Subject: Six-axis arm for tending heavy lathes

We build handling equipment and sell it through dealers who fit out turning shops. They are asking for a floor-mounted, six-axis robot arm that stands between two lathes, takes blanks from pallets all round it and loads both machines. We expect to sell 1,000 a year.

It must carry 350 kg, gripper included, at a reach of 2.64 m from the swing axis to the wrist centre. The load's centre may lie 200 mm ahead of the tool face. We can't accept a blind sector. It should repeat within 0.5 mm, and turn at 80 degrees a second or more on the three main axes and 90 on the wrist. Coolant mist and swarf are everywhere.

If the power fails, the load must stay where it is. If the control fails at full speed, the arm must be caught without wrecking its main structure.

The tool face is ISO 9409-1-160-6-M10. Our floor plates are 800 mm square, with eight M20 threads: in each quarter one at 194 by 250 mm and one at 224 by 198 mm from the centre lines. Drives and safety circuits sit in our 400 V cabinet. The gripper needs a 6 mm air hose and eight signal wires brought to the elbow or beyond.

We are a machining and fitting shop. Two fitters build each robot under a 2 t hoist, so the complete arm must stay below 2,000 kg. Tooling has to pay for itself at this volume. Without the cabinet, the arm should cost us no more than 40,000 euros to make.

**Design reasoning**

**1. What the payload asks of each end**

350 kg weighs 3.43 kN. With a 270 mm hand and the load 200 mm ahead of the tool face, the bend axis holds 3.43 × 0.47 = 1.61 kN m. At the floor I estimate 23 kN m of static overturning, the arm's own weight included. The worst M20 is one at 194 by 250 mm, with the arm stretched out over a corner: 23 kN m × √((194 / 351,000)² + (250 / 407,000)²) per mm = 19 kN.

**2. The elbow motor stays at the shoulder**

With a motor at the elbow, the shoulder would bear the payload at its full distance: 3.43 × (2.64 − 0.37) = 7.8 kN m. The elbow's 117 kg of motor and reducer would add 1.2. That makes 9.0 kN m, the whole rating of a 9 kN m reducer, before any link's weight.

So a 350 mm crank and a 1,050 mm rod form a parallelogram with the lower arm. The shoulder then bears the payload only as a weight at the elbow: 3.43 × 1.01 = 3.5 kN m. The price is that crank and arm must stay 30° to 150° apart. Reach becomes 370 + 1,050 sin 75° + 1,250 cos 15° + 200 sin 15° = 2,643 mm.

At peak torque and the flattest angle the rod carries 22.5 / (0.35 × sin 30°) = 129 kN. Its fluted 40 × 60 mm section has about 2,100 mm², so it sees 61 MPa.

**3. A gas spring, because of the hoist**

At 75° of lean I estimate 8.4 kN m on the shoulder. The motor gives 40 N m × 248 × 0.85 = 8.43 continuously, which leaves nothing. A larger motor would still leave the reducer at 93%. A counterweight worth 4.46 kN m there needs 4,460 / (9.81 × sin 75°) = 471 kg m; the 280 kg left below the hoist's limit would have to hang 1.7 m from an axis that is 0.95 m above the floor.

A nitrogen traction spring pulls 28.0 kN on a 159.1 mm lever at that lean, about 4.46 kN m. About 3.9 remains for the drive. The spring's pin and trunnions line up with the shoulder when the arm is upright, so it helps equally in both directions.

**4. Two motor sizes for six axes**

Three alike 40 N m motors and three alike 14.4 N m motors keep buying and spares cheap. Shoulder and elbow share one reducer type.

- Swing: 183:1, 4.9 kN m rated and 12.25 peak. The loaded arm has roughly 5,100 kg m², so 100°/s takes 5,100 × 1.75 / 12,250 = 0.73 s.
- Shoulder: 3.9 of 8.43 kN m.
- Elbow: about 7.1 with the load at the tool face, plus 3.43 × 0.2 = 0.7, so 7.8 of 8.43.
- Roll and bend: 1.61 plus about 0.1 for the hand, against 2.00 and 2.07.
- Twist: 1.0 kN m, which allows a load 290 mm off its axis.

Eighteen M16 screws on a 240 mm circle hold each shoulder output. At 116 kN each and a friction of 0.12 they grip 18 × 116 × 0.12 × 0.12 = 30 kN m, against 22.5 peak.

**5. Wrist motors behind the elbow**

Motors in the wrist would put 33 kg at 1.25 m, or 0.4 kN m, on an elbow with 0.6 to spare. They would also take cables past the roll axis in coolant. I place them behind the elbow, driving three concentric shafts in the forearm. Spur and mitre gears take bend and twist on. This costs many ground gears, and the controller must correct for the coupled axes.

**6. Keeping play ahead of the reducers**

The swing gears have 0.1 mm of backlash. Behind them the reducer divides it: 0.1 / 116 / 37.3 × 2,640 = 0.06 mm at the wrist. With the spur pair last it would be 2.3 mm. Elbow and rod pivots run on taper rollers preloaded by shims.

**7. Full circle, yet a hard stop**

A fixed crush cartridge would meet the turret's dog about 20° short of a half turn each way. Mine slides 22.5° each way in a curved track, so the dog stops at 182°. Its steel tube folds at an estimated 124 kN over 62 mm and takes 7.7 kJ.

Polyurethane buffers catch the other main axes: two of 2,000 J for 3,100 J forward, one of 3,500 J backward. The elbow has one of 3,500 J and a 3,400 J pad. With the load at the tool face they'd take 3,000 and 2,800 J. With the load 200 mm ahead, speed adds 0.5 × 350 × (1.74² − 1.54²) × 1.66² = 316 J and the fall over the stroke 3.43 × 200 × 0.134 = 92 J, which makes 3,408 and 3,208 J.

**8. Iron where shape is free, plate where it isn't**

Turret, arm links and wrist are cored ductile iron; the foot is cast iron. Welded boxes would need the same bores machined, plus welding and stress relief on every one. A thousand a year spreads the price of patterns and core boxes; whether they pay has to be worked out. Castings get 1.2° of draft and 3 mm of machining stock. The shoulder's motor plates and the wrist's two flat covers come from 6061-T6 aluminium plate.

**9. Cables up the middle**

The harness rises through a 70 mm tube inside the swing reducer and twists 180° each way over 585 mm, about 310° a metre. Power wires run loose there, so each twists by itself. A rubber boot closes the tube. The air hose and tool cable end at the elbow; nothing electric crosses the wrist.

**Making**

- Castings: sand cast, then milled and bored.
- Gears: 16MnCr5, turned, hobbed, case hardened, ground.
- Shafts and pins: mainly 42CrMo4, turned and ground.
- Sheet parts: laser cut, bent where needed, coated.
- Bought: motors with brakes and encoders, reducers, gas spring, mitre gears, bearings, seals, buffers, connectors.

**Assembly and service**

1. Fit bracket, swing stop, cable tube, swing reducer and centre gear to the foot; lower the turret on and add the swing motor.
2. Build lower arm, the gas spring's pin and rod end, elbow housing, crank and rod on the bench; hoist them in as one unit.
3. Fit the shoulder reducers and motors, then the empty gas spring.
4. Add the forearm with its shafts, then the bench-built wrist while the shafts turn freely, then the braked wrist motors.
5. Lay the harness, close clamps and covers, grease, and fill the spring with the arm upright.
6. Before removing the spring or shoulder motor, secure the arm upright and release the gas. Before removing any other motor, secure its axis too: the brake goes with it.

**Check against the brief**

The model that follows still lacks a crush tube for the load 200 mm ahead, elbow buffers with a margin, stops for the bend axis and the gas spring's pressure switch, and its travel isn't yet cut back for the position monitor's stopping distances; all of them hold up its release.

- 350 kg at 2.64 m: reach met, 2,643 mm with the lower arm at its limit of travel; payload not shown, as the elbow's 93% rests on estimated weights and a standstill rating. Its final load and its motor's heat over a work cycle have to be worked out.
- Load 200 mm ahead: met at the wrist, roll at about 86%; open at the elbow, as above.
- No blind sector: met, 180° each way.
- 0.5 mm repeatability: to be tested.
- Speeds: met by motor speed and ratio, 95 to 100°/s on main axes against 80, 105 or more on the wrist against 90; not shown for the loaded elbow. At 80°/s it draws 7.8 × 1.40 / 0.85 = 12.8 kW from a 5.5 kW motor, whose short-time torque there must be checked.
- Holding without power: a brake on every motor; the wrist's must hold 1,710 / 170 = 10 N m, which has yet to be specified; to be tested.
- Runaway: missed as it stands; the shoulder is covered on paper at rated speed, but the elbow has nothing to spare at its motor's top speed of 97°/s and needs a larger fold buffer and stop pad, the swing stop is too small with the load 200 mm ahead, and the wrist axes have no hard stops; to be tested. The crush tube must be sized for that load, which brings 0.5 × 350 × (3.11² − 2.91²) × 1.75² = 645 J more than at the tool face. That is at 100°/s, but the swing motor's top speed of 4,000 rpm would allow 4,000 × 6 / 183 = 131°/s and 1.7 times the energy; the position monitor named below must therefore also cut power when the swing passes 100°/s, and the tube must take what speed is gained by then. Bend must get a buffered stop each way, its energy to be worked out; it costs some travel, as the hand barely clears the wrist body at full bend.
- Coolant and swarf: to be tested.
- Tool face, floor bolts, plate size, air and signals: met, with six M10 on 160 mm, eight M20 holes at your places, a 520 × 620 mm foot on the 800 mm plate, and a 6 mm hose and eight wires to the elbow.
- Mass: met, 1,720 kg against 2,000.
- Cost and tooling: not costed; shared motors and reducers, castings and the gas spring serve it. Quotes must be set against the 40,000 euros, and patterns against welding, before release.

Trade-off I accept: the elbow has no balancer. Still open: if the gas is lost, the shoulder motor holds the load at almost 100% of its rating. A pressure switch on the spring must then stop the arm; its place and its wires' way to the foot have to be worked out. Without gas the shoulder's brake has to hold 8,400 / 248 = 34 N m, and the elbow's always 7,800 / 248 = 31. All three main motors therefore have the same 45 N m brake, which leaves 11 N m for wear. The controller keeps the rod off the swing motor and the hand from under the turret. In case it fails, a separate position monitor in the cabinet's safety circuit cuts power and drops the brakes before they strike, or when roll or twist overruns; the stopping distances have to be worked out and cost some travel. Crank and wrist body have heavy knots that may hold small shrinkage voids, so first castings should be sectioned, and their feeding changed if they do. The crush tube is replaced after a crash.

design.py (build123d, millimetres) builds the pieces and their assembly, and ends with product, the parts list, where each made piece names the folder of its shop programs. Its other words: bodies: what moves as one, the first standing still; joins: how the copies of a body hold; joints: a tree, each at 0 in the pose drawn; stops: copies that meet at the end of a range; loops: pins that close a linkage; couples: gears, screws, belts and cables; order: each copy with the way it comes from, and how far; show: about six seconds of the product at work; stands: false if it is held, hung or bolted down; mounted: what a wall, door or bench holds; yearly: how many are made in a year; spec: the ratings, loads, sizes and flows of such a product; drives: what moves each axis; tools: tool points with their payload; harnesses: wires and cables with their ends, holds and runs, cut to length; tolerances: datums, sizes and fits that matter, by piece. Part 1 of 5:

FILE: design.py
"""Six-axis parallel-link machine tending robot: 350 kg at a reach of 2.64 m."""

import math
from collections import defaultdict
from functools import cache
from types import SimpleNamespace as Sizes

from build123d import *


# ---------------------------------------------------------------- axes and pose
SHOULDER_AHEAD, SHOULDER_HIGH = 370, 950
ARM_LENGTH, CRANK_LENGTH = 1050, 350
FOREARM_OFFSET, FOREARM_LENGTH, HAND_LENGTH = 200, 1250, 270
SWING, LEAN, RISE, ROLL, BEND = 14, 30, 1.5, 3, -13
SWING_RANGE, LEAN_RANGE, ROLL_RANGE, BEND_RANGE, TWIST_RANGE = 180, 75, 360, 125, 360  # each way
RISE_RANGE = (-135, 88)  # forearm to the floor
FOLD, OPEN = 30, 150  # the controller keeps crank and lower arm between these angles, and the rod off the swing motor; buffers stand just beyond
SPEED = {"swing": 100, "shoulder": 95, "elbow": 95, "roll": 105, "bend": 105, "twist": 170}  # degrees a second
PAYLOAD, EFFICIENCY = 350, 0.85

RIGHT, LEFT, FRONT, BACK, UP, DOWN = (1, 0, 0), (-1, 0, 0), (0, 1, 0), (0, -1, 0), (0, 0, 1), (0, 0, -1)

# ---------------------------------------------------------------- shop standards
DRAFT, STOCK, PRINT, BLEND = 1.2, 3, 50, 5  # castings: degrees, machining stock, length of a core print, fillet
SLIP, EASY = 0.04, 0.14  # off a pilot in a fine-bored seat, and in a milled one
PRESS, SEAT, SHRINK = 0.02, 0.01, 0.08  # on a pressed seat, on a bearing's (k5), and on a shrunk one (H7/t6 at 100)
SHIM, GEAR_SHIM = 1, 0.5  # a shim is picked round its size, to take up a stack's tolerances
SHEET, SHEET_BEND, SHEET_FOOT, COVER_SHEET = 6, 10, 42, 3
PITCH = {3: 0.5, 4: 0.7, 5: 0.8, 6: 1, 8: 1.25, 10: 1.5, 12: 1.75, 16: 2}
TAP_DRILL = {3: 2.5, 4: 3.3, 5: 4.2, 6: 5, 8: 6.8, 10: 8.5, 12: 10.2, 16: 14}
CLEAR = {3: 3.4, 4: 4.5, 5: 5.5, 6: 6.6, 8: 9, 10: 11, 12: 13.5, 16: 17.5, 20: 24}
HEAD = {3: 5.5, 4: 7, 5: 8.5, 6: 10, 8: 13, 10: 16, 12: 18, 16: 24}  # ISO 4762, class 12.9; all are set in thread locker, which also seals
WASHER = {10: (10.5, 20, 2), 12: (13, 24, 2.5)}  # ISO 7089, hardened
DOWEL = {6: 16, 8: 20, 16: 40, 20: 50}  # ISO 2338, lengths
DIAMOND_PIN = Sizes(lands={6: 1.5, 8: 2, 16: 3.5}, relief=30)  # it clocks a piece on its pilot, and leaves it free along the radius
EDGE_BREAK = Sizes(cast=0.5, wrought=0.3)  # on the rims of milled faces and the mouths of their holes
SPOT_FACE = Sizes(d=16, deep=2)  # under a vent plug's head, in a casting
EARTH_BOSS = Sizes(d=16, high=3)  # faced and left bare for a lug
ZERO_PIN = 8  # each axis is mastered by a gauge pin in two reamed holes that line up at its zero
DRILL_POINT, JIG_POINT, REAMING = 140, 118, 0.2
PRESSURE_ANGLE, BACKLASH, GEAR_CLASS = 20, 0.05, 6  # off each gear's teeth; the flanks are ground after hardening, to this class of ISO 1328
SMALL_KEY = Sizes(wide=5, long=12, shaft=3, hub=2.3)  # DIN 6885 A
LARGE_KEY = Sizes(wide=6, long=14, shaft=3.5, hub=2.8)
SPLINE = {  # involute, by nominal diameter; relief: the neck in which the hob runs out; the teeth have a gear hob's full depth
    15: Sizes(module=0.5, teeth=28, relief=7), 17: Sizes(module=0.5, teeth=32, relief=7),
    40: Sizes(module=0.5, teeth=78, relief=11), 63: Sizes(module=1, teeth=61, relief=14)}
SPLINE_SHIFT, SPLINE_PLAY, CHIP_ROOM = -0.1, 0.03, 4
CIRCLIP = {  # DIN 471, by shaft
    15: Sizes(thick=1, groove=14.3, slot=1.1, lug=3.6, back=2.2),
    30: Sizes(thick=1.5, groove=28.6, slot=1.6, lug=5, back=3.5),
    40: Sizes(thick=1.75, groove=37.5, slot=1.85, lug=6, back=4.4),
    65: Sizes(thick=2.5, groove=62, slot=2.65, lug=7.8, back=6.3)}
SNAP_RING = {  # plain rings for bores, type SB
    52: Sizes(thick=1.5, wide=2.3, groove=53.2, slot=1.6), 62: Sizes(thick=1.5, wide=2.3, groove=63.2, slot=1.6),
    80: Sizes(thick=2, wide=2.8, groove=81.6, slot=2.15), 85: Sizes(thick=2, wide=2.8, groove=86.6, slot=2.15)}
RING_ROOM = 5  # a seat is longer than its bearing by so much, for a snap ring
SHIMS = {  # bore, outside, thickness
    "Elbow shim": (112, 125, SHIM), "Pin shim": (50, 60, SHIM),  # they preload the taper roller bearings
    "Idler shim": (15, 21, SHIM), "Ring shim": (100, 110, SHIM),  # they take up the idlers' end play, and nip the centring ring
    "Stub shim": (40, 50, GEAR_SHIM), "Sleeve shim": (30, 36, GEAR_SHIM), "Spindle shim": (15, 21, GEAR_SHIM),  # they set the mitre gears' mounting distances
    "Cross shim": (22, 28, GEAR_SHIM)}  # behind the cross shafts' bearings: they set the cross mitre gear, and leave no end play
BEARING = {  # bore, outside, width, grams
    "6902": (15, 28, 7, 16), "6806": (30, 42, 7, 25), "6808": (40, 52, 7, 32), "6910": (50, 72, 12, 130),
    "6813": (65, 85, 10, 130), "6908": (40, 62, 12, 110), "6911": (55, 80, 13, 190), "6002": (15, 32, 9, 30),
    "6202": (15, 35, 11, 45), "6024": (120, 180, 28, 2100), "32012": (60, 95, 23, 590), "30214": (70, 125, 26.25, 1250)}
SEAL = {"Tube seal": (80, 100, 10), "Elbow seal": (90, 110, 12), "Rod seal": (75, 95, 7), "Roll seal": (68, 80, 8), "Ear seal": (50, 72, 6)}  # DIN 3760
# Buffers are rated at half their height. At full speed with the payload, counting links, rotor and the fall over the stroke,
# axis 2 brings 3100 J to its two front buffers and as much to the rear one, and axis 3, with the payload 200 mm ahead of the tool face, brings 3400 J to the fold buffer and 3200 J to the stop pad.
BUFFER = Sizes(d=80, high=80, stud=12, long=20, joules=2000)
LARGE_BUFFER = Sizes(d=100, high=90, stud=12, long=20, joules=3500)
CLIP = Sizes(wide=15, band=1, liner=1.8, leg=8, screw=6)
TRUNK, BRANCH, TWIG, SPUR, SPRIG = 26, 16, 13, 12, 8  # clamps, a little under their bundles: all of the harness, a half, the wrist motors, one main motor, one wrist motor
GLAND = Sizes(d=16, pitch=1.5, flats=19, collar=5, body=13, front=14, back=20, socket=12)  # bulkhead fittings for the tool's air and current
YELLOW, GREY, BLACK, RED = "#fcf400 paint", "#c9c9cd paint", "#0c0c10 paint", "#e3101a plastic"


def evenly(count, first=0):
    return [first + 360 * k / count for k in range(count)]


def above_and_below(*angles):
    return [*angles, *(-a for a in angles)]


# ---------------------------------------------------------------- bought drives
MAIN_MOTOR = Sizes(
    name="Main motor", sold="AC servo motor 400 V 5.5 kW, 40 N m and 26 A at standstill, 370 V back EMF at its top speed of 4000 rpm, 174 flange, with 24 V 1.5 A brake that holds 45 N m, and absolute encoder", grams=29000,
    flange=174, corner=230, plate=18, body=164, diagonal=172, length=242, pilot=114.3, spigot=4, circle=200, screw=12, screw_long=35,
    shaft=35, shaft_long=55, draw=8, draw_long=25, key=Sizes(wide=10, long=40, hub=3.3), bearing=72, rotor=90, stator=150,
    encoder=60, cap=(158, 86, 76, 28), cap_circle=130, rated=40, peak=115, amps=26, brake_amps=1.5, core=8, plug="M40 6")
WRIST_MOTOR = Sizes(
    name="Wrist motor", sold="AC servo motor 400 V 3 kW, 14.4 N m and 7.2 A at standstill, 360 V back EMF at its top speed of 3000 rpm, 110 flange, with 24 V brake and absolute encoder", grams=11000,
    flange=110, corner=148, plate=12, body=110, diagonal=112, length=238, pilot=95, spigot=3, circle=130, screw=8, screw_long=25,
    shaft=24, shaft_long=38, draw=6, draw_long=20, key=Sizes(wide=8, long=25, hub=3.3), bearing=52, rotor=58, stator=100,
    encoder=48, cap=(108, 84, 54, 32), cap_circle=96, rated=14.4, peak=38, amps=7.2, brake_amps=1, core=1, plug="M17 6")
SHAFT_COLLAR = 5  # a pinion seats on the motor shaft's collar, this far out of the flange
POWER_SOCKET, ENCODER_SOCKET, SOCKET_ASIDE, SOCKET_HIGH = 175, 222, 20, 16  # main motors
ANGLE_SOCKETS = Sizes(mouth=172, long=30, out=27, asides=(16, -20), ds=(22, 16))  # wrist motors' power and encoder sockets, on an outer flat between two screws

# Depths count from the output face back into the unit. sun: (diameter, from, to) of the input gear; sun_bore likewise.
# shares: per cent of the mass in case, carrier, discs and input gear. The units come with their output bearing and its lip seal,
# and with flanges to the robot maker's drawing.
SWING_REDUCER = Sizes(
    name="Swing reducer", sold="hollow cycloidal reducer 4900 N m, 37.34 to 1", grams=125000, ratio=37.34, rated=4900, peak=12250,
    flange=466, body=404, race=380, carrier=380, length=127, case=14, flange_from=14, flange_to=119, recess=None,
    case_circle=432, case_angles=evenly(16), case_screw=16, sunk=52,
    circle=336, angles=[*range(35, 146, 22), *range(187, 221, 11), *range(288, 349, 12)], screw=16, tapped=True, dowel=16, dowels=(10,),
    sun=(130, -2, 123), sun_bore=[(84, -6, 123)], key=None, spline=None, through=True, shares=(34, 44, 16, 6), finish=BLACK)
SHOULDER_REDUCER = Sizes(
    name="Shoulder reducer", sold="cycloidal reducer 9000 N m, 248 to 1", grams=88000, ratio=248, rated=9000, peak=22500,
    flange=466, body=410, race=370, carrier=300, length=96, case=8, flange_from=71, flange_to=86, recess=None,
    case_circle=440, case_angles=evenly(24), case_screw=12, sunk=0,
    circle=240, angles=[a for a in evenly(20) if a % 180], screw=16, tapped=False, dowel=16, dowels=(0,),
    sun=(54, 20, 111), sun_bore=[(35, 59, 111)], key=MAIN_MOTOR.key, spline=None, through=False, shares=(25, 53, 21, 1), finish=BLACK)
ROLL_REDUCER = Sizes(
    name="Roll reducer", sold="hollow cycloidal reducer 2000 N m, 109 to 1", grams=24000, ratio=109, rated=2000, peak=5000,
    flange=250, body=200, race=185, carrier=185, length=85, case=3, flange_from=3, flange_to=63, recess=(110, 8),
    case_circle=224, case_angles=above_and_below(56, 73, 90, 107, 124), case_screw=12, sunk=14,
    circle=150, angles=above_and_below(42, 66, 90, 114, 138), screw=12, tapped=False, dowels=(),
    sun=(80, 10, 123), sun_bore=[(60, 91, 123), (56, 10, 91)], key=None, spline=63, through=True, shares=(44, 34, 14, 8), finish=BLACK)
BEND_REDUCER = Sizes(
    name="Bend reducer", sold="cycloidal reducer 2800 N m, 113 to 1", grams=32000, ratio=113, rated=2800, peak=7000,
    flange=315, body=255, race=225, carrier=225, length=80, case=10, flange_from=58, flange_to=80, recess=None,
    case_circle=278, case_angles=evenly(16), case_screw=10, sunk=0,
    circle=170, angles=evenly(10)[1:], screw=12, tapped=False, dowels=(),
    sun=(30, -21, 76), sun_bore=[(15.5, -21, 11)], key=None, spline=17, through=True, shares=(32, 47, 20, 1), finish=BLACK)
TWIST_REDUCER = Sizes(
    name="Twist reducer", sold="cycloidal reducer 1000 N m, 105 to 1", grams=13000, ratio=105, rated=1000, peak=2500,
    flange=204, body=165, race=150, carrier=150, length=66, case=4, flange_from=4, flange_to=50, recess=(60, 5),
    case_circle=184, case_angles=evenly(12, 15), case_screw=8, sunk=9,
    circle=124, angles=evenly(8, 22.5), screw=10, tapped=True, dowel=8, dowels=(0,),
    sun=(30, 14, 66), sun_bore=[(13.5, 44, 66)], key=None, spline=15, through=False, shares=(41, 41, 16, 2), finish=BLACK)
CORD, CORD_GROOVE = 3, (4, 2.3)  # O-rings, and their grooves' width and depth
FACE_RINGS = {  # O-rings in the output faces, inside and outside the screws that come through from the grease
    "Swing reducer": (371,), "Shoulder reducer": (203, 273), "Roll reducer": (123, 173), "Bend reducer": (123, 203), "Twist reducer": ()}
HOLE_RING = 22  # axis 1's pinion leaves no room for an inner ring, so each of the turret's screws has its own
CARRIER_SHORT = 2  # the carrier ends inside the case by so much

# ---------------------------------------------------------------- foot and axis 1
FOOT_WIDE, FOOT_LONG, FOOT_HIGH, FOOT_WALL, FOOT_CEILING = 520, 604, 168, 26, 146
PAD_HIGH, PAD_CORNER = 32, 36
FOOT_QUARTER = [(258, 162, 10), (200, 162, 24), (138, 236, 24), (138, 300, 10)]  # one scalloped corner
FOOT_ROOM = [(230, 134, 14), (186, 134, 30), (112, 224, 30), (112, 272, 14)]
FLOOR_HOLES = [(194, 250), (224, 198)]
COLLAR_D, COLLAR_TOP, WELL_FLOOR = 470, 205, 184
NAME_PAD = (120, 30, -272, 4)  # wide, deep, y, high
DATUM_LUG = Sizes(x=208, wide=36, proud=5)  # the foot is set against these on the floor plate
CORNER_LUG = Sizes(x=234, y=132, wide=32, high=34)
SWING_ZERO = (86, -264)  # in the foot's top and the turret's brim, beside the stop dog
# Axis 1's stop: the turret's dog takes a tube with a pin in each end along a curved track, to a jaw 2 degrees past a half turn each way.
# There the tube folds up at 124 kN, and takes the loaded swing's 7.7 kJ in 62 mm; after a crash it is replaced
STOP_BLOCK = Sizes(radii=(237, 321), arc=41, plate=70, high=68, floor=24, track=(249, 305), gate=(268, 293), sill=30, corner=6.5,
                   rows=(261, 294), screws=(-22, 0, 22), screw=12, dowels=(-11, 11), dowel=20, position=0.02)
STOP_PIN = Sizes(d=56, head=10, shank=6, edge=6, y=271, travel=22.5)
CRUSH_TUBE, STOP_SEAT = Sizes(d=38, bore=32, long=110), 270
STOP_DOG = Sizes(long=140, wide=52, thick=24, y=-266, z=311, blade=(70, 20), out=14, high=73, spigot=(36, 18), screws=(110, 26), screw=12)
TUBE = Sizes(d=80, bore=70, low=160, seat=180, flange=130, thick=8, top=420, circle=108, screw=6, ring=172)
WINDOW = Sizes(wide=216, high=120, z=84, y=314)
GASKET = 2  # under the connector plate
BOOT = Sizes(collar=104, cuff=16, knee=430, neck=27, top=652, wall=3)  # it turns with the turret, and closes the cable tube; the wires are potted where its neck grips them
HOSE_CLAMP = Sizes(wide=9, band=0.7, housing=(9, 20, 12))  # DIN 3017
PANEL = Sizes(wide=260, high=150, corner=8, screws=(238, 130), power=(-84, 0), signal=(-6, -24), air=(-6, 44), battery=(68, 0))  # right and down; the plugs are 57 wide over their levers
POWER_INLET = Sizes(wide=43, high=140, cut=(34, 111), holes=(32, 130), out=28, back=18)  # heavy-duty socket, size 24 B
SIGNAL_INLET = Sizes(wide=43, high=93, cut=(34, 66), holes=(32, 83), out=28, back=18)  # size 10 B
BATTERY = Sizes(body=74, rim=(78, 100), deep=70, holes=88, cell=(33, 61.5), bay=34.6, pitch=35.5)  # four D cells, IEC R20
BOARD = Sizes(long=110, wide=70, thick=1.6, holes=(100, 60), y=165, z=88, stand=8)
BASE_BRACKET = Sizes(low=44, end=-32, foot=(110, 226), root=FOOT_CEILING - SHEET - SHEET_BEND, clip_z=85)  # hangs from the foot's ceiling
BASE_WEB = [(BASE_BRACKET.end, BASE_BRACKET.clip_z - 11, 5), (30, BASE_BRACKET.clip_z - 11, 20), (90, BASE_BRACKET.low, 20), (BASE_BRACKET.foot[1], BASE_BRACKET.low, 6),
            *[(y, BASE_BRACKET.root, 0) for y in BASE_BRACKET.foot[::-1]], (30, BASE_BRACKET.clip_z + 11, 20), (BASE_BRACKET.end, BASE_BRACKET.clip_z + 11, 5)]

SWING_FACE = COLLAR_TOP + SWING_REDUCER.flange_to
SWING_MODULE, SWING_PINION_TEETH, CENTRE_TEETH = 2.5, 19, 93
SWING_CENTRES = SWING_MODULE * (SWING_PINION_TEETH + CENTRE_TEETH) / 2
SWING_MOTOR_ANGLE, SWING_MOTOR_Z = 254, 596
CENTRE_GEAR = Sizes(z=326, hub=8, wide=24, web=18, pilot=96, dish=196, circle=113, screw=8)
PINION_BEARING_Z = 379

# ---------------------------------------------------------------- turret
BRIM_D, BRIM_LOW, BRIM_TOP = 590, 316, 344
STEP_D, STEP_TOP, DRUM_D, DRUM_TOP = 524, 353, 510, 394
INNER_D, SILL_TOP, GUARD_TOP, GUARD_WALL = 430, 468, 582, 15
LEFT_GUARD, RIGHT_GUARD = (172, 229), (287, 336)  # from and to, degrees
TURRET_FLOOR, DOME_D, DOME_TOP, GEAR_ROOM_D = 364, 296, 386, 250
DRUM_ROOMS = Sizes(radii=(208, 236), top=370, angles=[(26, 38), (52, 128), (142, 154), (182, 358)])  # cored from below; the legs stand on the piers between them
PEDESTAL_D, PEDESTAL_PLATE = 156, 30
CHEEK_D, CHEEK_IN, CHEEK_OUT, LEG_OUT = 505, 180, 280, 245
LEG = [(15, 334, 0), (187, 334, 0), (305, 432, 60), (392, 474, 60), (630, 661, 30), (612, 950, 0), (170, 1090, 0), (27, 920, 20)]  # the web between the legs follows their lower edge
LEG_POCKET = [(105, 410, 25), (190, 410, 25), (365, 525, 25), (356, 684, 20), (240, 715, 100), (105, 830, 20)]
LEG_FRONT_POCKET = [(402, 544, 20), (584, 686, 20), (582, 785, 12), (495, 714, 100), (394, 684, 20)]
LEG_RIB, LEG_BEVEL_TO, LEG_SKIN = 200, 75, 24  # the legs' rear edges are bevelled down to a rib
BAY = [(-40, 388, 0), (200, 388, 60), (292, 452, 80), (380, 494, 80), (606, 672, 12), (590, 790, 20), (604, 812, 10), (660, 822, 10),
       (680, 880, 20), (680, 1260, 120), (60, 1260, 120), (-40, 1000, 120)]  # y, z, radius: the core between the legs, along web and apron, and past the cheeks into its print
DRUM_CORE = Sizes(d=570, front=45, tongue=420)  # the core that forms guards, pedestal and the inside of the drum
BRIM_SLOPE = 2  # the brim thins toward its edge, so that it draws sideways
APRON = Sizes(y=590, thick=42, low=665, knee=740, nose=(708, 800), hole=80, hole_z=732)  # ties the legs in front and carries the buffers
SLING_HOLE = Sizes(d=44, y=460, z=640)
STOP = Sizes(lean=77, xs=(-20, 80), along=255)  # axis 2 leans forward onto two buffers
BACK_STOP = Sizes(x=120, radius=295, angle=155, left=80, right=160, block=66)  # and backward, with a lug, onto a third
DRAINS = Sizes(d=14, z=372, angles=(12, 168))  # for coolant that falls into the drum
ZERO_RADIUS, SHOULDER_ZERO = 275, 245  # the gauge holes of axes 2 and 3; degrees forward from upright
SHOULDER_FACE = 144  # the shoulder reducers' output faces, each side of the middle
MOTOR_PLATE, COVER_EDGE = 30, 1.5
MOTOR_PLATE_D = SHOULDER_REDUCER.flange - 1
PLATE_RECESS = SHOULDER_REDUCER.length - SHOULDER_REDUCER.flange_to + 1  # it centres the plate, and so the motor, on the reducer's spigot
KEEPERS = Sizes(angles=evenly(4, 37.5), screw=10, long=35)  # these screws hold a shoulder reducer while its motor plate is off
BRACKET_ROOT = DOME_TOP + SHEET + SHEET_BEND
TURRET_BRACKET = [(60, BRACKET_ROOT, 0), (130, BRACKET_ROOT, 0), (130, 440, 10), (230, 500, 20), (265, 575, 20),
                  (440, 600, 10), (440, 645, 6), (200, 690, 60), (-12, 677, 5), (-12, 654, 5), (60, 654, 30)]
TURRET_CLIPS = [(0, 665), (165, 650), (400, 628)]  # y, z; the first stands on axis 1
APRON_CLIP = (140, 705)  # x, z

# ---------------------------------------------------------------- lower arm, crank, rod
ARM_HALF, ARM_WALL = 102, 20
ARM_FRONT = [(-37, 0, 0), (143, 0, 0), (143, 560, 300), (156, 760, 300), (156, 1050, 0), (110, 1050, 0), (110, 560, 0),
             (-110, 560, 0), (-110, 1050, 0), (-156, 1050, 0), (-156, 760, 300), (-143, 560, 300), (-143, 380, 200), (-37, 215, 80)]  # x, z, radius
ARM_SIDE = [(150, 0, 0), (150, 30, 0), (ARM_HALF, 195, 0), (ARM_HALF, 780, 300), (68, 1050, 0),
            (-68, 1050, 0), (-ARM_HALF, 620, 300), (-ARM_HALF, 195, 0), (-150, 30, 0), (-150, 0, 0)]  # y, z, radius
CROWN_TOP, CROWN_LIP = 830, Sizes(y=64, top=925)
CROWN_RIDGE = (-58, 686, 0)
ARM_CROWN = [CROWN_RIDGE, (-ARM_HALF, 574, 0), (-ARM_HALF, 540, 0), (ARM_HALF, 540, 0), (ARM_HALF, 750, 0), (80, CROWN_LIP.top, 5), (CROWN_LIP.y, CROWN_LIP.top, 5)]
ARM_HOOD = [(CROWN_LIP.y + 5, CROWN_RIDGE[1], 0), (CROWN_LIP.y + 5, CROWN_TOP, 0), (-25, CROWN_TOP, 16), CROWN_RIDGE]  # beside the stop pad; the harness leaves through it
ARM_SCALLOP, SCALLOP_X = [(-110, 574, 0), *ARM_CROWN[1::-1], (CROWN_RIDGE[0], 760, 40), (-110, 830, 0)], -131  # clears the rod's eye while the stop pad yields
ARM_ROOM_FRONT = [(3, 0, 0), (98, 0, 0), (98, 250, 60), (121, 300, 60), (121, 545, 40), (92, 620, 40), (92, 810, 20),
                  (-92, 810, 20), (-92, 620, 40), (-121, 545, 40), (-121, 386, 180), (3, 195, 80)]
ARM_ROOM_SIDE = [(128, 0, 0), (128, 28, 40), (82, 192, 60), (82, 748, 60), (70, 812, 0), (-8, 812, 0), (-38, 680, 60),
                 (-82, 571, 60), (-82, 192, 60), (-128, 28, 40), (-128, 0, 0)]
HUB_D, HUB_LEFT, HUB_ROOM = 310, -37, (3, 98)
HUB_SLOT = Sizes(left=14, right=94, tilt=19, z=12)  # the harness enters here
HUB_LUG = Sizes(right=12, low=-62, high=95, out=190, step_low=-120, step_out=152)
ROOT_D, ROOT_FROM, ROOT_FACE, ROOT_EYE = 480, 100, 150, 90
ROOT_STEP = Sizes(d=450, x=114)
FORK_IN, BOSS_D, BOSS_FACE = 110, 175, 180
ARM_TOP_HOLE = Sizes(x=-62, wide=54, rear=42, front=58)
ARM_PAD = Sizes(x=44, wide=104, along=268, long=110, thick=72, backing=8, room=6, holes=60, screw=10, joules=3400)  # the elbow housing's tail lands flat on it
ARM_RELIEF = 165  # from axis 2 to the bevel on the left flank, into which the crank folds
ARM_EYES, ARM_EYE_D = (450, 620), 44  # core supports
ARM_CLIPS, ARM_POST_Y = [(44, 370), (-48, 620)], 8  # x, z
HATCH = Sizes(places=[(35, 400), (0, 640)], wide=110, high=140, rim=20, y=106, screw=6)
SUPPORT_X = -35  # the bearing between crank and lower arm
CRANK_D, CRANK_DISC_IN, CRANK_HUB_R, CRANK_END_R = 330, -118, 100, 70  # the rod passes beside the disc
CRANK_EARS, CRANK_WEB = [(-155, -131), (-61, -41)], Sizes(y=-178, thick=54, above=18, below=70)
TRUNNION_D, TRUNNION_CORE, CRANK_EYE_Y, CRANK_EYES, CRANK_PIN_FACE = 136, 76, -250, (-40, 40), -150
ROD_X, ROD_WIDE, ROD_DEEP, ROD_EYE_D, ROD_EYE_WIDE, ROD_RIB, ROD_NECK = -96, 40, 60, 132, 64, 4, 170
ROD_FLUTE = (26, 5)  # wide, deep
PIN = Sizes(past=18, cap=30, screw=12, root=1.5)  # a rod pin's end beyond the bearings, the cap on it, and the fillet under the bearing
CRANK_PIN = Sizes(flange=118, thick=10, circle=98, screw=8)
TAIL_PIN = Sizes(flange=140, thick=27, spigot=85, long=80, circle=114, screw=12, root=8)

# ---------------------------------------------------------------- balancer of axis 2
# A gas spring swings on trunnions under the turret's web, and pulls on a pin in the lower arm's hub. With the arm upright, pin and trunnions
# lie in one line from axis 2, so it draws the arm back from either lean. It is fitted empty, and filled with the arm upright
BALANCER = Sizes(x=-75, angle=150, lever=160, seat=405)  # its plane; degrees forward from upright; from axis 2 to the pin, and to the blocks' seat
GAS_SPRING = Sizes(bore=63, rod=36, stroke=180, reserve=3, litres=0.95, bar=90, d=115, shoulder=24, tail=144, nose=(82, 110), head=36, piston=28,
                   cheeks=120, trunnion=28, valve=(20, 12), flats=(30, 16), engaged=34)  # lengths count from the trunnions; reserve: stroke left with the arm upright
ROD_END = Sizes(bore=40, ball=53, ring=28, d=94, wide=23, long=85, shank=49, thread=35, pitch=1.5, deep=36, clamp=(40, 32))
BALANCER_PIN = Sizes(seat=-32, pilot=(50, 15), collar=66, shoulder=(47, 3), past=6, root=0.8, screw=16, lug=45)  # its collar clears the crank while the stop pad yields
TRUNNION_BUSH = Sizes(bore=35, d=39, long=26, flange=47, wall=2, play=1)  # ISO 3547
TRUNNION_BLOCK = Sizes(long=110, thick=30, high=65, centre=35, holes=76, screw=10, grip=33)
BALANCER_PAD = Sizes(long=138, high=8, foot=28, ramp=90, play=0.3, run=(-140, 135), corner=10.5)  # a beam from leg to leg under the web, with a channel for the blocks
BALANCER_SLOT = Sizes(long=162, wide=98, behind=48, tilt=25, run=(-15, 85))  # the gas spring's nose swings in it; it leans between web and apron, so that neither ends in an edge

# ---------------------------------------------------------------- elbow housing and forearm; y counts from the elbow
HOUSING_IN, HOUSING_OUT, HOUSING_FACE = 62, 102, 105
HOUSING_HUB = Sizes(d=140, inner=37, pad=122)  # the sockets of the elbow shaft
HOUSING_SIDE = [(0, 0, 78), (10, 98, -18), (-28, 160, 20), (-140, 160, 20), (-160, 100, -28), (-107, -53, 25)]  # circles: y, z, radius
HOUSING_GAP = [(-200, 51, 0), (-70, 44, 20), (-15, 56, 10), (1, 57, 0), (1, 120, 0), (160, 120, 0), (160, -160, 0), (-200, -160, 0)]  # y, z, radius: cored between the cheeks, under the bridge
HOUSING_PRINT = (-25, 130, -125, 70)  # that core's print: from and to, along y and z
TAIL = Sizes(left=-8, right=86, rear=-420, half=84, hole=64, hole_y=-228)
TAIL_SIDE = [(TAIL.rear, TAIL.half, 5), (TAIL.rear, -TAIL.half, 5), (-135, -TAIL.half, 40), (-105, -72, 0), (-105, TAIL.half, 0)]  # y, z, radius
TAIL_CORES = [  # they make boxes of tail and bridge; each has its x from, at its thickest, and to, then its outline
    ((26, 42, 58), [(-225, -20, 18), (-80, -20, 18), (-80, 26, 12), (-112, 26, 8), (-112, 100, 12), (-146, 100, 12), (-146, 66, 8), (-220, 66, 18)]),
    ((-52, 42, 57), [(-150, 70, 18), (-96, 70, 12), (-96, 114, 12), (-150, 114, 18)]),
    ((-52, -35, 57), [(-120, 70, 12), (-55, 70, 18), (-55, 114, 18), (-120, 114, 12)]),
    ((-51, -35, -20), [(-104, 32, 14), (-60, 32, 14), (-60, 100, 14), (-104, 100, 14)])]
TAIL_PLAN = [(TAIL.left - STOCK, TAIL.rear - 1, 8), (TAIL.right, TAIL.rear - 1, 8), (TAIL.right, -195, 80), (99, -135, 40), (99, -30, 8),
             (54, -30, 8), (TAIL.left - STOCK, -115, 40)]  # x, y: the tail spreads into the right cheek and its socket
BRIDGE = [(-300, 78, 0), (-300, 56, 0), (-120, 48, 0), (-120, 137, 0), (-170, 137, 0), (-186, 96, 25)]  # y, z: it ties the tail to both cheeks and the gear case
BRIDGE_PLAN = [(-10, -300, 0), (HOUSING_IN, -300, 0), (HOUSING_IN, -170, 60), (90, -125, 0), (90, 0, 0), (-90, 0, 0), (-90, -125, 0), (-HOUSING_IN, -160, 60), (-HOUSING_IN, -250, 8), (-10, -250, 42)]
SERVICE_LUG = Sizes(xs=(-117, -143), out=-158, y=-117, thick=10, root=16, z=121, high=42)  # the tool's air and current end here
ELBOW_SHAFT = Sizes(sockets=(100, 99), waist=80, collar=108, d=90, bearing=135, end=160, root=1.5, puller=16)  # shrunk through both cheeks from the left
ELBOW_CAP = Sizes(d=170, thick=15, room=112, circle=150, screw=8)
MOTOR_FACE, MOTOR_WALL, CASE_FRONT, CASE_WALL = -190, 22, -62, 13
JOINT_FACE, JOINT_D, JOINT_THICK, JOINT_PILOT, JOINT_CIRCLE, JOINT_SCREW = -5, 266, 28, 130, 230, 12
NECK_D, JOINT_SPIGOT, UNDER_HEADS = 176, 10, Sizes(d=200, wide=6)
FOREARM_D, FOREARM_BORE, FOREARM_COLLAR, COLLAR_FROM, FRONT_FLANGE = 146, 116, 164, 810, 875
FOREARM_PADS, FOREARM_PAD = (196, 362, 733), (56, 46, 79)  # y; wide, long, top
SNOUT_D, SNOUT_CORE = 106, 74
WRIST_MODULE, GEAR_WIDE, GEAR_HUB = 2, 18, 2
# Each wrist drive: its motor's direction from the forearm's line (clockwise from behind) and that of its sockets, teeth, the gear's rear face, its shaft's ends,
# how far its rear bearing is sunk, and the spline by which the wrist plugs on; the three sockets enter one after the other, the largest first.
# The twist shaft's span keeps it to 70% of its whirling speed.
ROLL_DRIVE = Sizes(name="Roll", angle=-90, sockets=225, pinion=36, gear=56, y=-102, seat=65, hub=71, d=70, bore=50, rear=-109, front=886, sunk=RING_ROOM, key=LARGE_KEY, spline=63)
BEND_DRIVE = Sizes(name="Bend", angle=0, sockets=45, pinion=32, gear=48, y=-129, seat=40, hub=44, d=44, bore=30, rear=-135, front=700, sunk=RING_ROOM, key=LARGE_KEY, spline=40)
TWIST_DRIVE = Sizes(name="Twist", angle=180, sockets=135, pinion=40, gear=40, y=-155, seat=15, hub=19, d=24, bore=0, rear=-159, front=732, sunk=0, key=None, spline=15)
COUPLING, ROLL_STEADY, BEND_STEADY = 21, 835, 656  # length of the plug splines; where the tubes' front bearings begin
BEND_SOCKET, TWIST_SOCKET = Sizes(d=49, bore=26, start=674, lead=3), Sizes(d=22, start=714, lead=2.5)
PINION_STEM = 42

# ---------------------------------------------------------------- wrist; sizes count from the wrist centre
WRIST_FACE, WRIST_FLANGE_D, WRIST_FLANGE = -272, 196, 34
SNOUT_FACE, FOREARM_FACE = ROLL_DRIVE.y + GEAR_WIDE + GEAR_HUB, FOREARM_LENGTH + WRIST_FACE - ROLL_REDUCER.flange_to
EAR_MODULE, EAR_TEETH, EAR_WIDE = 2.5, 40, 12
IDLER_Y = -EAR_MODULE * EAR_TEETH
CROSS_Y = 2 * IDLER_Y
CROSS_D, CROSS_ROOM, CROSS_ROOM_X = 132, 106, (-46, 64)
EAR_R, EAR_REAR_R, EAR_ROOM_R = 118, 70, 56
EAR_IN, EAR_FLOOR, EAR_FACE, EAR_COVER = -60, -72, -104, 12
EAR_SCREWS, EAR_DOWELS = [(-244, 45), (-160, 68), (-70, 88), (20, 102), (94, 46)], [(80, 0)]  # y, z
TWIST_PLANE, BEND_PLANE = -89, -103  # outer faces of the two spur trains in the ear
RING_IN, RING_STEP, RING_LIP_D, BEND_FACE = 70, 90, 284, 60
WRIST_ARM = Sizes(out=113, half=76, root=8)
# Circles (y, z, radius): the arm sweeps into the ring as far as the hand lets it
WRIST_ARM_SIDE = [(0, 0, RING_LIP_D / 2), (-170, 128, -50), (-222, 0, WRIST_ARM.half), (-170, -128, -50)]
CROSS_NOSE = Sizes(y=-128, clear=266)  # the cross housing is a box that runs on to the ring, round the hand's flange
BEND_COVER = Sizes(d=306, thick=20, seats=22, sunk=13)
BEVEL_MODULE, BEVEL_FACE, BEVEL_BACKLASH = 3, 12, 0.1
LARGE_BEVEL = Sizes(teeth=32, front=46, back=54, end=62, dish=60)  # distances from the apex
SMALL_BEVEL = Sizes(teeth=22, front=26.5, back=38.5, end=40, dish=42)
SPINDLE, SPINDLE_BODY, CROSS_SPLINE, SLEEVE_D, SLEEVE_BORE = 15, 19, 17, 30, 20
NECK = SPLINE[SPINDLE].relief  # a splined hub reaches over it to its shoulder
MITRE_GEARS = {  # size, bore or spline, key, grams
    "Stub mitre gear": (LARGE_BEVEL, BEND_DRIVE.seat, LARGE_KEY, 650), "Cross mitre gear": (LARGE_BEVEL, CROSS_SPLINE, None, 700),
    "Spindle mitre gear": (SMALL_BEVEL, SPINDLE, None, 280), "Sleeve mitre gear": (SMALL_BEVEL, SLEEVE_D, SMALL_KEY, 220)}
CARRIER_FLANGE = Sizes(d=80, thick=3, circle=66, screw=4, access=10)
RING_SEAT = 112  # the centring ring's, in the wrist body
CROSS_CAP = Sizes(spigot=40, d=68, thick=6, circle=54, screw=5, ring=-7)
HAND_LEFT, HAND_HALF, HAND_ROOM = -46, 58, 74
HAND_NOSE, HAND_BOSS = Sizes(d=90, x=-58), Sizes(d=56, y=110, high=6)
EAR_PAD = Sizes(y=-45, long=50, wide=30, top=EAR_R - 3)
BEND_ZERO = (70, 47)  # y, z
HAND_FLANGE = Sizes(d=256, inner=27, face=66, eye=90)
DRUM_FROM, DRUM_FLOOR, TWIST_FACE = 165, 176, 250
QUILL = Sizes(d=40, pilot=80, pilot_long=12, flange=114, thick=6, bore=24, circle=98, angles=above_and_below(60, 120), screw=5)
TOOL = Sizes(d=200, hub=(148, 5), recess=(100, 8), circle=160, screw=10, dowel=10)  # ISO 9409-1-160-6-M10


# ================================================================ places
def facing(way, x=0, y=0, z=0):
    """A place whose z axis looks that way."""
    return Plane((x, y, z), x_dir=FRONT if way[0] else RIGHT, z_dir=way).location


def along(spot, distance, turn=0):
    return spot * Pos(0, 0, distance) * Rot(0, 0, turn)


def flipped(spot):
    return spot * Rot(180, 0, 0)


def circle_of(spot, diameter, angles):
    return [spot * Rot(0, 0, a) * Pos(diameter / 2, 0) for a in angles]


def corners_of(spot, wide, high):
    return [spot * Pos(i * wide / 2, j * high / 2) for i in (-1, 1) for j in (-1, 1)]


def clip_spot(d, bundle, run, out):
    """A P-clip's seat: the bundle passes that point along run, and stands off the seat toward out."""
    run, out = Vector(run).normalized(), Vector(out).normalized()
    return Plane(Vector(bundle) - out * clip_high(d), x_dir=run.cross(out), z_dir=out).location


def clip_high(d):
    return d / 2 + CLIP.liner + CLIP.band


def clip_screw(d, spot):
    return spot * Pos(d / 2 + CLIP.leg, 0)


def slope(degrees):
    return (0, math.cos(math.radians(degrees)), math.sin(math.radians(degrees)))


def ports(inlet, vent):
    """A grease nipple seals in its taper thread; the vent plug seals under its head, on a spot face."""
    return [inlet, along(vent, -SPOT_FACE.deep)]


def keeper_spots(spot):
    return circle_of(spot, SHOULDER_REDUCER.case_circle, KEEPERS.angles)


def on_draft(spot, sense=1):
    """A place on a cast face that falls away from the parting x = 0, or, if a core forms it (sense -1), rises."""
    pivot = Pos(0, spot.position.Y, spot.position.Z)
    axis = Plane(spot).z_dir.cross(Vector(spot.position.X, 0, 0))
    return pivot * Location((0, 0, 0), tuple(axis), sense * DRAFT) * pivot.inverse() * spot


def motor_line(drive, y=0):
    """On a wrist motor's axis, in the elbow housing."""
    centres = WRIST_MODULE * (drive.pinion + drive.gear) / 2
    return facing(FRONT, y=y, z=FOREARM_OFFSET) * Rot(0, 0, drive.angle) * Pos(centres, 0) * Rot(0, 0, -drive.angle)


def case_slope():
    """On the gear case's flat between the twist and the roll motor, at its rear edge."""
    low, high = (motor_line(drive, MOTOR_FACE).position for drive in (TWIST_DRIVE, ROLL_DRIVE))
    return Plane((low + high) / 2, x_dir=FRONT, z_dir=(high - low).cross(Vector(FRONT))).offset(WRIST_MOTOR.pilot / 2 + CASE_WALL).location


def key_spot(d, z):
    """On the crown of a shaft along z."""
    return Plane((d / 2, 0, z), x_dir=UP, z_dir=RIGHT).location


FOOT = Rot(0, 0, -SWING)
SHOULDER = Pos(0, SHOULDER_AHEAD, SHOULDER_HIGH)
ARM = SHOULDER * Rot(-LEAN, 0, 0)
CRANK = SHOULDER * Rot(RISE, 0, 0)
ELBOW = ARM * Pos(0, 0, ARM_LENGTH) * Rot(LEAN + RISE, 0, 0)
ROD = CRANK * Pos(ROD_X, -CRANK_LENGTH, 0) * Rot(-LEAN - RISE, 0, 0)
FOREARM = ELBOW * Pos(0, 0, FOREARM_OFFSET)
WRIST = FOREARM * Pos(0, FOREARM_LENGTH, 0) * Rot(0, ROLL, 0)
HAND = WRIST * Rot(BEND, 0, 0)

SWING_MOTOR_AT = Pos(SWING_CENTRES * math.cos(math.radians(SWING_MOTOR_ANGLE)), SWING_CENTRES * math.sin(math.radians(SWING_MOTOR_ANGLE)))
SWING_MOTOR = along(SWING_MOTOR_AT, SWING_MOTOR_Z)
FLOOR_SPOTS = [Pos(i * x, j * y, PAD_HIGH) for x, y in FLOOR_HOLES for i in (-1, 1) for j in (-1, 1)]
TUBE_SPOTS = circle_of(Pos(0, 0, TUBE.seat), TUBE.circle, evenly(4, 45))
PANEL_AT = facing(FRONT, y=WINDOW.y, z=WINDOW.z)
TURRET_BOLTS = circle_of(Pos(0, 0, TURRET_FLOOR - 2), SWING_REDUCER.circle, SWING_REDUCER.angles)
STOP_BLOCK_AT, STOP_DOG_AT = Pos(0, 0, COLLAR_TOP), facing(DOWN, 0, STOP_DOG.y, STOP_DOG.z)
BLOCK_SCREWS = [spot for radius in STOP_BLOCK.rows for spot in circle_of(Rot(0, 0, 90), 2 * radius, STOP_BLOCK.screws)]
BLOCK_DOWELS = circle_of(Rot(0, 0, 90), 2 * STOP_BLOCK.rows[0], STOP_BLOCK.dowels)
DOG_SCREWS = corners_of(Pos(), *STOP_DOG.screws)
TURRET_PORTS = ports(*circle_of(Pos(0, 0, DOME_TOP), 190, (150, 345)))  # grease inlet and vent
PLATE_PORTS = circle_of(Pos(0, 0, MOTOR_PLATE), 310, (90, 270))
BRACKET_X = clip_high(TRUNK)
BOOT_CLAMPS = [(BOOT.collar + 2 * BOOT.wall, DOME_TOP + BOOT.cuff / 2), (BOOT.neck + 2 * BOOT.wall, BOOT.top - BOOT.cuff / 2)]  # diameter, height
BRACKET_FEET = [Pos(BRACKET_X - 18, y, DOME_TOP) for y in (75, 115)]
BRACKET_CLIPS = [
    *[(TRUNK, clip_spot(TRUNK, (0, *place), run, LEFT)) for place, run in zip(TURRET_CLIPS, (DOWN, slope(150)))],
    (BRANCH, clip_spot(BRANCH, (BRACKET_X + SHEET + clip_high(BRANCH), *TURRET_CLIPS[2]), UP, RIGHT))]
BASE_CLIP = clip_spot(TRUNK, (0, 0, BASE_BRACKET.clip_z), UP, LEFT)
BASE_FEET = [facing(DOWN, BRACKET_X + 28, y, FOOT_CEILING) for y in (140, 210)]
BOARD_AT = facing(LEFT, BRACKET_X - BOARD.stand, BOARD.y, BOARD.z)
WEB_KNEE, WEB_TOP = (Vector(-10, y, z) for y, z, _ in BAY[3:5])
WEB_CLIP = on_draft(Plane((WEB_TOP + WEB_KNEE * 2) / 3, x_dir=LEFT, z_dir=Vector(RIGHT).cross(WEB_TOP - WEB_KNEE)).location, -1)
SPUR_CLIPS = [on_draft(clip_spot(SPUR, (side * APRON_CLIP[0], APRON.y + APRON.thick + clip_high(SPUR), APRON_CLIP[1]), (-2, 0, -side), FRONT)) for side in (1, -1)]
TURRET_HOLDS = [(BRANCH, WEB_CLIP)] + [(SPUR, spot) for spot in SPUR_CLIPS]
POST_CLIPS = [clip_spot(BRANCH, (x, ARM_POST_Y + clip_high(BRANCH), z), DOWN, FRONT) for x, z in ARM_CLIPS]
HOUSING_HOLDS = [(BRANCH, clip_spot(BRANCH, (TAIL.left - STOCK - clip_high(BRANCH), -145, 22), slope(186), LEFT)),
                 (TWIG, clip_spot(TWIG, (-HOUSING_IN - clip_high(TWIG), -230, 68), slope(270), LEFT)), (SPRIG, case_slope())]
SERVICE_SPOTS = [on_draft(facing(FRONT, x, SERVICE_LUG.y, SERVICE_LUG.z)) for x in SERVICE_LUG.xs]
FRONT_STOPS = [SHOULDER * Rot(-STOP.lean, 0, 0) * facing(BACK, x, ARM_HALF + BUFFER.high, STOP.along) for x in STOP.xs]
REAR_STOP = SHOULDER * Rot(-BACK_STOP.angle, 0, 0) * facing(FRONT, BACK_STOP.x, -LARGE_BUFFER.high, BACK_STOP.radius)
BALANCER_LINE = Rot(-BALANCER.angle, 0, 0)
BALANCER_SEAT = SHOULDER * BALANCER_LINE * Pos(BALANCER.x, 0, BALANCER.seat)
BALANCER_SLOT_AT = along(BALANCER_SEAT, -BALANCER_SLOT.behind) * Rot(BALANCER_SLOT.tilt, 0, 0)
BALANCER_PIN_AT = BALANCER_LINE * facing(LEFT, BALANCER_PIN.seat, z=BALANCER.lever)
BALANCER_SHORTEST = BALANCER.seat + TRUNNION_BLOCK.centre - BALANCER.lever  # from the trunnions to the pin
TRUNNION_BLOCKS = circle_of(BALANCER_SEAT, GAS_SPRING.cheeks + 2 * (TRUNNION_BUSH.play + TRUNNION_BUSH.wall) + TRUNNION_BLOCK.thick, evenly(2))
TRUNNION_SCREWS = circle_of(Pos(), TRUNNION_BLOCK.holes, evenly(2, 90))
BUSH_SPOT = facing(LEFT, -TRUNNION_BLOCK.thick / 2, z=TRUNNION_BLOCK.centre)
ARM_ZERO = Rot(-SHOULDER_ZERO, 0, 0) * facing(RIGHT, z=ZERO_RADIUS)
CRANK_ZERO = facing(LEFT, y=-ZERO_RADIUS)
PAD_SPOT = Pos(0, 0, ARM_LENGTH) * Rot(OPEN - 90, 0, 0) * Pos(ARM_PAD.x, -ARM_PAD.along, -TAIL.half - 1 - ARM_PAD.thick)

PAD_SEAT = [(*tuple((PAD_SPOT * Pos(0, y)).position)[1:], 4) for y in (ARM_PAD.long + 8, -ARM_PAD.long / 2 - 4)]  # y, z, radius
PAD_SCREWS = circle_of(Pos(), ARM_PAD.holes, evenly(2))
RELIEF = Rot(FOLD, 0, 0) * facing(BACK, y=ARM_RELIEF)
FOLD_STOP = RELIEF * Pos(ROD_X + 4, CRANK_LENGTH - 12)  # a buffer for the crank's end and the rod's lower eye
FOOT_EARTH, ARM_EARTH = facing(DOWN, -70, 245, FOOT_CEILING - EARTH_BOSS.high), facing(FRONT, 55, ARM_WALL - ARM_HALF + EARTH_BOSS.high, 420)
FOOT_PORT = Rot(0, 0, 40) * facing(RIGHT, COLLAR_D / 2 + 1, z=WELL_FLOOR + 6)  # spent grease leaves under the swing reducer
FOREARM_PORTS = [facing(BACK, x, FRONT_FLANGE - 2) for x in (-93, 93)]  # grease for the roll reducer
HATCH_SPOTS = [facing(FRONT, x, HATCH.y, z) for x, z in HATCH.places]
HATCH_SCREWS = (HATCH.wide + HATCH.rim, HATCH.high + HATCH.rim)
CRANK_PIN_AT = facing(LEFT, CRANK_PIN_FACE, -CRANK_LENGTH)
TAIL_PIN_AT = facing(LEFT, TAIL.left, -CRANK_LENGTH)
WRIST_DRIVES, MEMBERS = (ROLL_DRIVE, BEND_DRIVE, TWIST_DRIVE), ("roll tube", "bend tube", "twist shaft")
CASE_BOSSES = [facing(way, way[0] * 146, -115, FOREARM_OFFSET) for way in (LEFT, RIGHT)]
EAR_SPOTS = [facing(LEFT, EAR_FACE, y, side * z) for y, z in EAR_SCREWS for side in (1, -1)]
EAR_DOWEL_SPOTS = [facing(LEFT, EAR_FACE, y, z) for y, z in EAR_DOWELS]
EAR_PORTS = [facing(LEFT, EAR_FACE - EAR_COVER, IDLER_Y * k, z) for k, z in ((1.5, -42), (0.5, 42))]
COVER_PORTS = circle_of(Pos(0, 0, BEND_COVER.thick), 120, (0, 180))
HAND_BOSSES = [facing(way, 0, HAND_BOSS.y, way[2] * (HAND_HALF + HAND_BOSS.high)) for way in (DOWN, UP)]
DRUM_PORTS = [facing(BACK, 0, DRUM_FROM + 1, z) for z in (-73, 73)]  # grease for the twist reducer
CROSS_BOSSES = [facing(way, 0, CROSS_Y - 12, way[2] * (CROSS_D / 2 + 4)) for way in (DOWN, UP)]  # for the rear mitre gears
CASE_PORTS, HAND_PORTS, CROSS_PORTS = ports(*CASE_BOSSES), ports(*HAND_BOSSES), ports(*CROSS_BOSSES)
ROD_PORTS = [Pos(0, 0, z) * Rot(angle, 0, 0) * facing(FRONT, y=ROD_EYE_D / 2) for z, angle in ((0, -35), (ARM_LENGTH, 35))]
IDLER_SEAT = facing(LEFT, TWIST_PLANE + EAR_WIDE + SHIM, IDLER_Y)
CROSS_CAP_AT = facing(RIGHT, WRIST_ARM.out, CROSS_Y)
BEVEL_APEX = FOREARM_LENGTH + CROSS_Y


# ================================================================ features
CUTS = []  # the machined features of what has been built, from which the programs take their sizes


def note(kind, spots, d, depth=0, point=None, **sizes):
    CUTS.extend(Sizes(kind=kind, spot=spot, d=d, depth=depth, point=point, **sizes) for spot in spots)


def outline(points, plane=Plane.XY):
    """A sketch through corners (u, v, radius)."""
    with BuildSketch(plane) as sketch:
        Polygon(*[p[:2] for p in points], align=None)
        for u, v, radius in points:
            if radius:
                fillet(sketch.vertices().sort_by_distance((u, v, 0))[0], radius)
    return sketch.sketch


def oblong(u0, u1, v0, v1, radius=0, plane=Plane.XY):
    return outline([(u0, v0, radius), (u1, v0, radius), (u1, v1, radius), (u0, v1, radius)], plane)


def square(wide, radius=4):
    return oblong(-wide / 2, wide / 2, -wide / 2, wide / 2, radius)


def belt(circles, plane=Plane.XY):
    """A sketch drawn anticlockwise round circles (u, v, radius); a negative radius is hollow."""
    runs = []
    for (u0, v0, r0), (u1, v1, r1) in zip(circles, circles[1:] + circles[:1]):
        heading = math.atan2(v1 - v0, u1 - u0) + math.asin((r0 - r1) / math.hypot(u1 - u0, v1 - v0))
        out = Vector(math.sin(heading), -math.cos(heading))
        runs.append((Vector(u0, v0) + out * r0, Vector(u1, v1) + out * r1))
    with BuildSketch(plane) as sketch:
        with BuildLine():
            for (start, end), (onward, _) in zip(runs, runs[1:] + runs[:1]):
                Line(start, end)
                TangentArc(end, onward, tangent=end - start)
        make_face()
    return sketch.sketch


def slab(sketch, plane, start, end, edge=0):
    """A flat sketch set on a plane and extruded from start to end, its two rims rounded."""
    with BuildPart() as body:
        extrude(sketch, amount=end - start, dir=UP)
        if edge:
            fillet(body.edges().filter_by(Plane.XY), edge)
    return plane.offset(start) * body.part


def drafted(sketch, plane, above, below=0, edge=0):
    """A flat sketch set on a parting plane and drawn out of it with draft."""
    with BuildPart() as body:
        for side, high in ((1, above), (-1, below)):
            if high:
                face = sketch.face() if sketch.face().normal_at().Z > 0 else -sketch.face()
                half = Solid.extrude_taper(face, (0, 0, high), DRAFT)
                if edge:
                    half = half.fillet(edge, half.edges().group_by(Axis.Z)[-1])
                add(half if side > 0 else half.mirror(Plane.XY))
    return plane * body.part


def barrel(spot, d, start, end, edge=0):
    """A cylinder on a place's z axis."""
    with BuildPart() as body:
        with Locations((0, 0, (start + end) / 2)):
            Cylinder(d / 2, end - start)
        if edge:
            fillet(body.edges().filter_by(GeomType.CIRCLE), edge)
    return spot * body.part


def tapered(spot, d, start, end, edge=0):
    """A round with draft on a place's z axis: it measures d at start, and its smaller end is rounded."""
    tip = d / 2 - abs(end - start) * math.tan(math.radians(DRAFT))
    with BuildPart() as body:
        revolve(outline([(0, start, 0), (d / 2, start, 0), (tip, end, edge), (0, end, 0)], Plane.XZ), axis=Axis.Z)
    return spot * body.part


def roofed(solid, spot, start, end, pull):
    """Drafts the two ends of a body that lies along the parting."""
    reach = 400
    lean = reach * math.tan(math.radians(DRAFT))
    axis = Plane(spot).z_dir
    ridge = [(start, 0, 0), (start + lean, -reach, 0), (end - lean, -reach, 0), (end, 0, 0), (end - lean, reach, 0), (start + lean, reach, 0)]
    with BuildPart() as body:
        add(solid)
        add(slab(outline(ridge), Plane(spot.position, x_dir=axis, z_dir=axis.cross(Vector(pull))), -reach, reach), mode=Mode.INTERSECT)
    return body.part


def boss(spot, d, start, end, pull):
    """A cast cylinder that lies along the parting."""
    return roofed(barrel(along(spot, 0, 45), d, start - 1, end + 1), spot, start, end, pull)


def cut_round(spots, profile):
    """Cuts a revolved profile (radius, height) at each place."""
    with BuildPart() as tool:
        with BuildSketch(Plane.XZ):
            Polygon(*profile, align=None)
        revolve(axis=Axis.Z)
    add([spot * tool.part for spot in spots], mode=Mode.SUBTRACT)


def face_off(spots, d, stock=4 * STOCK):
    """Mills the stock off a round face."""
    note("face", spots, d)
    cut_round(spots, [(0, 0), (d / 2, 0), (d / 2, stock), (0, stock)])


def bore(spots, d, depth, lead=1, fit=True):
    """A flat-bottomed seat with a lead-in chamfer; a fit is H7."""
    note("bore", spots, d, depth, lead=lead, fit=fit)
    mouth = [(d / 2, -lead), (d / 2 + lead, 0)] if lead else [(d / 2, 0)]
    cut_round(spots, [(0, 0), (0, -depth), (d / 2, -depth), *mouth])


def drill(spots, d, depth, point=DRILL_POINT, ream=False):
    """A drilled hole, depth to its shoulder."""
    note("drill", spots, d - REAMING * ream, depth, point)
    note("ream", spots * ream, d, depth - 0.5, point)
    cut_round(spots, [(0, 0), (0, -depth - d / 2 / math.tan(math.radians(point / 2))), (d / 2, -depth), (d / 2, 0)])


def spot_face(seat, d=SPOT_FACE.d, deep=SPOT_FACE.deep):
    """A flat cutter takes the cast skin off, down to a head's seat."""
    drill([along(seat, deep)], d, deep, point=180)


def earth_boss(seat):
    """As cast, with its stock."""
    return tapered(seat, EARTH_BOSS.d, -EARTH_BOSS.high - 1, STOCK)


def tap(spots, d, depth, through=False, point=DRILL_POINT, fine=None):
    """A tapped hole, of coarse or of the fine pitch; a blind one is drilled three pitches deeper."""
    pitch, core = (fine, (d - fine) / 2) if fine else (PITCH[d], TAP_DRILL[d] / 2)
    floor, end = depth + (5 if through else 3) * pitch, depth + 2.5 * pitch * through
    note("drill", spots, 2 * core, floor, point)
    note("tap", spots, d, end, point, pitch=pitch)
    cut_round(spots, [(0, 0), (0, -floor - core / math.tan(math.radians(point / 2))), (core, -floor), (core, -end), (d / 2, -end), (d / 2, 0)])


def jig_tap(spots, d, depth, through=False):
    """A hole drilled and tapped in a jig, under the radial drill."""
    tap(spots, d, depth, through, point=JIG_POINT)


def gland_tap(spots, wall):
    tap(spots, GLAND.d, wall, True, JIG_POINT, GLAND.pitch)


def grease_way(spots, depth):
    """A nipple's thread, and a drilled way on from it."""
    jig_tap(spots, 6, 10)
    drill(spots, 3.5, depth, point=JIG_POINT)


def zero_hole(spot, depth, point=DRILL_POINT):
    drill([spot], ZERO_PIN, depth, point, ream=True)


def dowel_holes(spot, r):
    """In a reducer's output face, or in the face that is screwed to it."""
    drill(circle_of(spot, r.circle, r.dowels), r.dowel, DOWEL[r.dowel] / 2 + 1, ream=True)


def screw_hole(spots, size, depth, sunk=0):
    """A clearance hole, counterbored for the head."""
    drill(spots, CLEAR[size], depth + 1)
    if sunk:
        drill(spots, HEAD[size] + 2, sunk, point=180)


def countersink(spots, size):
    """For ISO 10642."""
    note("countersink", spots, round(2.24 * size, 2), 1.12 * size, 90)
    cut_round(spots, [(0, 0), (0, -1.12 * size), (1.12 * size, 0)])


def keyseat(spot, key, long=None, deep=None):
    """DIN 6885 P9, tight on the key; a longer slot, along which a key slides home, has the key's own width."""
    wide = key.wide if long else key.wide - PRESS
    note("keyseat", [spot], wide, deep or key.shaft, long=long or key.long)
    with BuildSketch(Plane(spot)) as slot:
        SlotOverall(long or key.long, wide)
    extrude(slot.sketch, amount=-(deep or key.shaft), mode=Mode.SUBTRACT)


def keyway(d, key, start, end):
    """Broached in a bore along z."""
    note("keyway", [Pos()], d, wide=key.wide, to=d / 2 + key.hub, start=start, end=end)
    add(slab(oblong(0, d / 2 + key.hub, -key.wide / 2, key.wide / 2), Plane.XY, start, end), mode=Mode.SUBTRACT)


def half_section(steps, bores=(), edge=0.5, roots=(), leads=()):
    """Steps less bores, each (diameter, from, to), with every outside corner chamfered; fillets and lead-ins are (diameter, at, size)."""
    with BuildSketch() as section:
        for rows, mode in ((steps, Mode.ADD), (bores, Mode.SUBTRACT)):
            for d, start, end in rows:
                with Locations((0, start)):
                    Rectangle(d / 2, end - start, align=Align.MIN, mode=mode)
        face, sharp, wider = section.face(), [], [(d / 2, z, 0) for d, z, _ in leads]
        for corner in section.vertices():
            quarters = sum(face.is_inside((corner.X + i * 0.005, corner.Y + j * 0.005)) for i in (-1, 1) for j in (-1, 1))
            nearest = min(math.dist(tuple(corner), tuple(v)) for v in section.vertices() if v != corner)
            if corner.X > 0 and quarters == 1 and nearest > 2 * edge and tuple(corner) not in wider:
                sharp.append(corner)
        if edge and sharp:
            chamfer(sharp, edge)
        for finish, corners in ((fillet, roots), (chamfer, leads)):
            for d, z, size in corners:
                finish(section.vertices().sort_by_distance((d / 2, z, 0))[0], size)
    return section.sketch


def turned(steps, bores=(), edge=0.5, roots=(), leads=()):
    note("turned", [Pos()], max(steps)[0], steps=steps, bores=bores, edge=edge, roots=roots, leads=leads)
    revolve(Plane.XZ * half_section(steps, bores, edge, roots, leads), axis=Axis.Z)


def groove(d, outer, start, end):
    note("groove", [Pos()], d, outer=outer, start=start, end=end)
    add(barrel(Pos(), outer + 1, start, end) - barrel(Pos(), d, start, end), mode=Mode.SUBTRACT)


def circlip_groove(d, z, side):
    """Beside the face at z that the ring holds."""
    groove(CIRCLIP[d].groove, d, *sorted((z, z + side * CIRCLIP[d].slot)))


def ring_groove(spot, d):
    """For a snap ring in a bore, in front of the bearing's face at the place."""
    ring = SNAP_RING[d]
    note("ring groove", [spot], ring.groove, seat=d, wide=ring.slot)
    add(barrel(spot, ring.groove, 0, ring.slot), mode=Mode.SUBTRACT)


def pilot_groove(d, z):
    """For an O-ring on a pilot, round z."""
    wide, deep = CORD_GROOVE
    groove(d - 2 * deep, d, z - wide / 2, z + wide / 2)


def pilot_ring(d):
    return d - 2 * CORD_GROOVE[1] + CORD


def tip_diameter(module, teeth):
    return module * (teeth + 2)


def flank(module, teeth, backlash, shift=0):
    """One side of the tooth gap on +x, from root to past the tip, as the hob's rack generates it."""
    radius, angle, nose = module * teeth / 2, math.radians(PRESSURE_ANGLE), 0.38 * module
    half, deep = (math.pi / 4 - shift * math.tan(angle)) * module + backlash / 2, (1.25 - shift) * module - nose
    centre = half - deep * math.tan(angle) - nose / math.cos(angle)
    rack = [(centre + nose * math.cos(a), deep + nose * math.sin(a), a) for a in (math.pi / 2, math.radians(45), angle)]
    past_tip = math.sqrt((radius + 1.05 * module) ** 2 - (radius * math.cos(angle)) ** 2) - radius * math.sin(angle)
    rack += [(half - d * math.tan(angle), d, angle) for d in (-0.1 * module, -past_tip * math.sin(angle))]
    points = []
    for u, d, normal in rack:
        s = d / math.tan(normal)
        r, turn = math.hypot(s, radius - d), math.atan2(s, radius - d) - (s - u) / radius
        points.append((r * math.cos(turn), r * math.sin(turn)))
    return points


def hob(module, teeth, start, end, backlash=BACKLASH, shift=0):
    """Involute teeth, with a gap on +x."""
    note("hob", [Pos()], module * teeth, module=module, teeth=teeth, start=start, end=end, backlash=backlash, shift=shift)
    one = flank(module, teeth, backlash, shift)
    other = [(x, -y) for x, y in one]
    with BuildSketch(Plane.XY.offset(start)) as gap:
        with BuildLine():
            for side in (one, other):
                ThreePointArc(*side[:3])
                ThreePointArc(*side[2:])
            Line(one[0], other[0])
            Polyline(one[-1], (one[-1][0] + module, 0), other[-1])
        make_face()
    extrude([gap.sketch.face().rotate(Axis.Z, a) for a in evenly(teeth)], amount=end - start, dir=UP, mode=Mode.SUBTRACT)


def spline_tip(size):
    return size + 2 * SPLINE_SHIFT * SPLINE[size].module


def spline_bore(size):
    return size - 3 * SPLINE[size].module


def spline(size, shoulder, end):
    """On a shaft along z: a neck beside the shoulder, and teeth from there to the end."""
    s = SPLINE[size]
    start = shoulder + math.copysign(s.relief, end - shoulder)
    groove(size - 5 * s.module, size, *sorted((shoulder, start)))
    hob(s.module, s.teeth, *sorted((start, end)), 0, SPLINE_SHIFT)
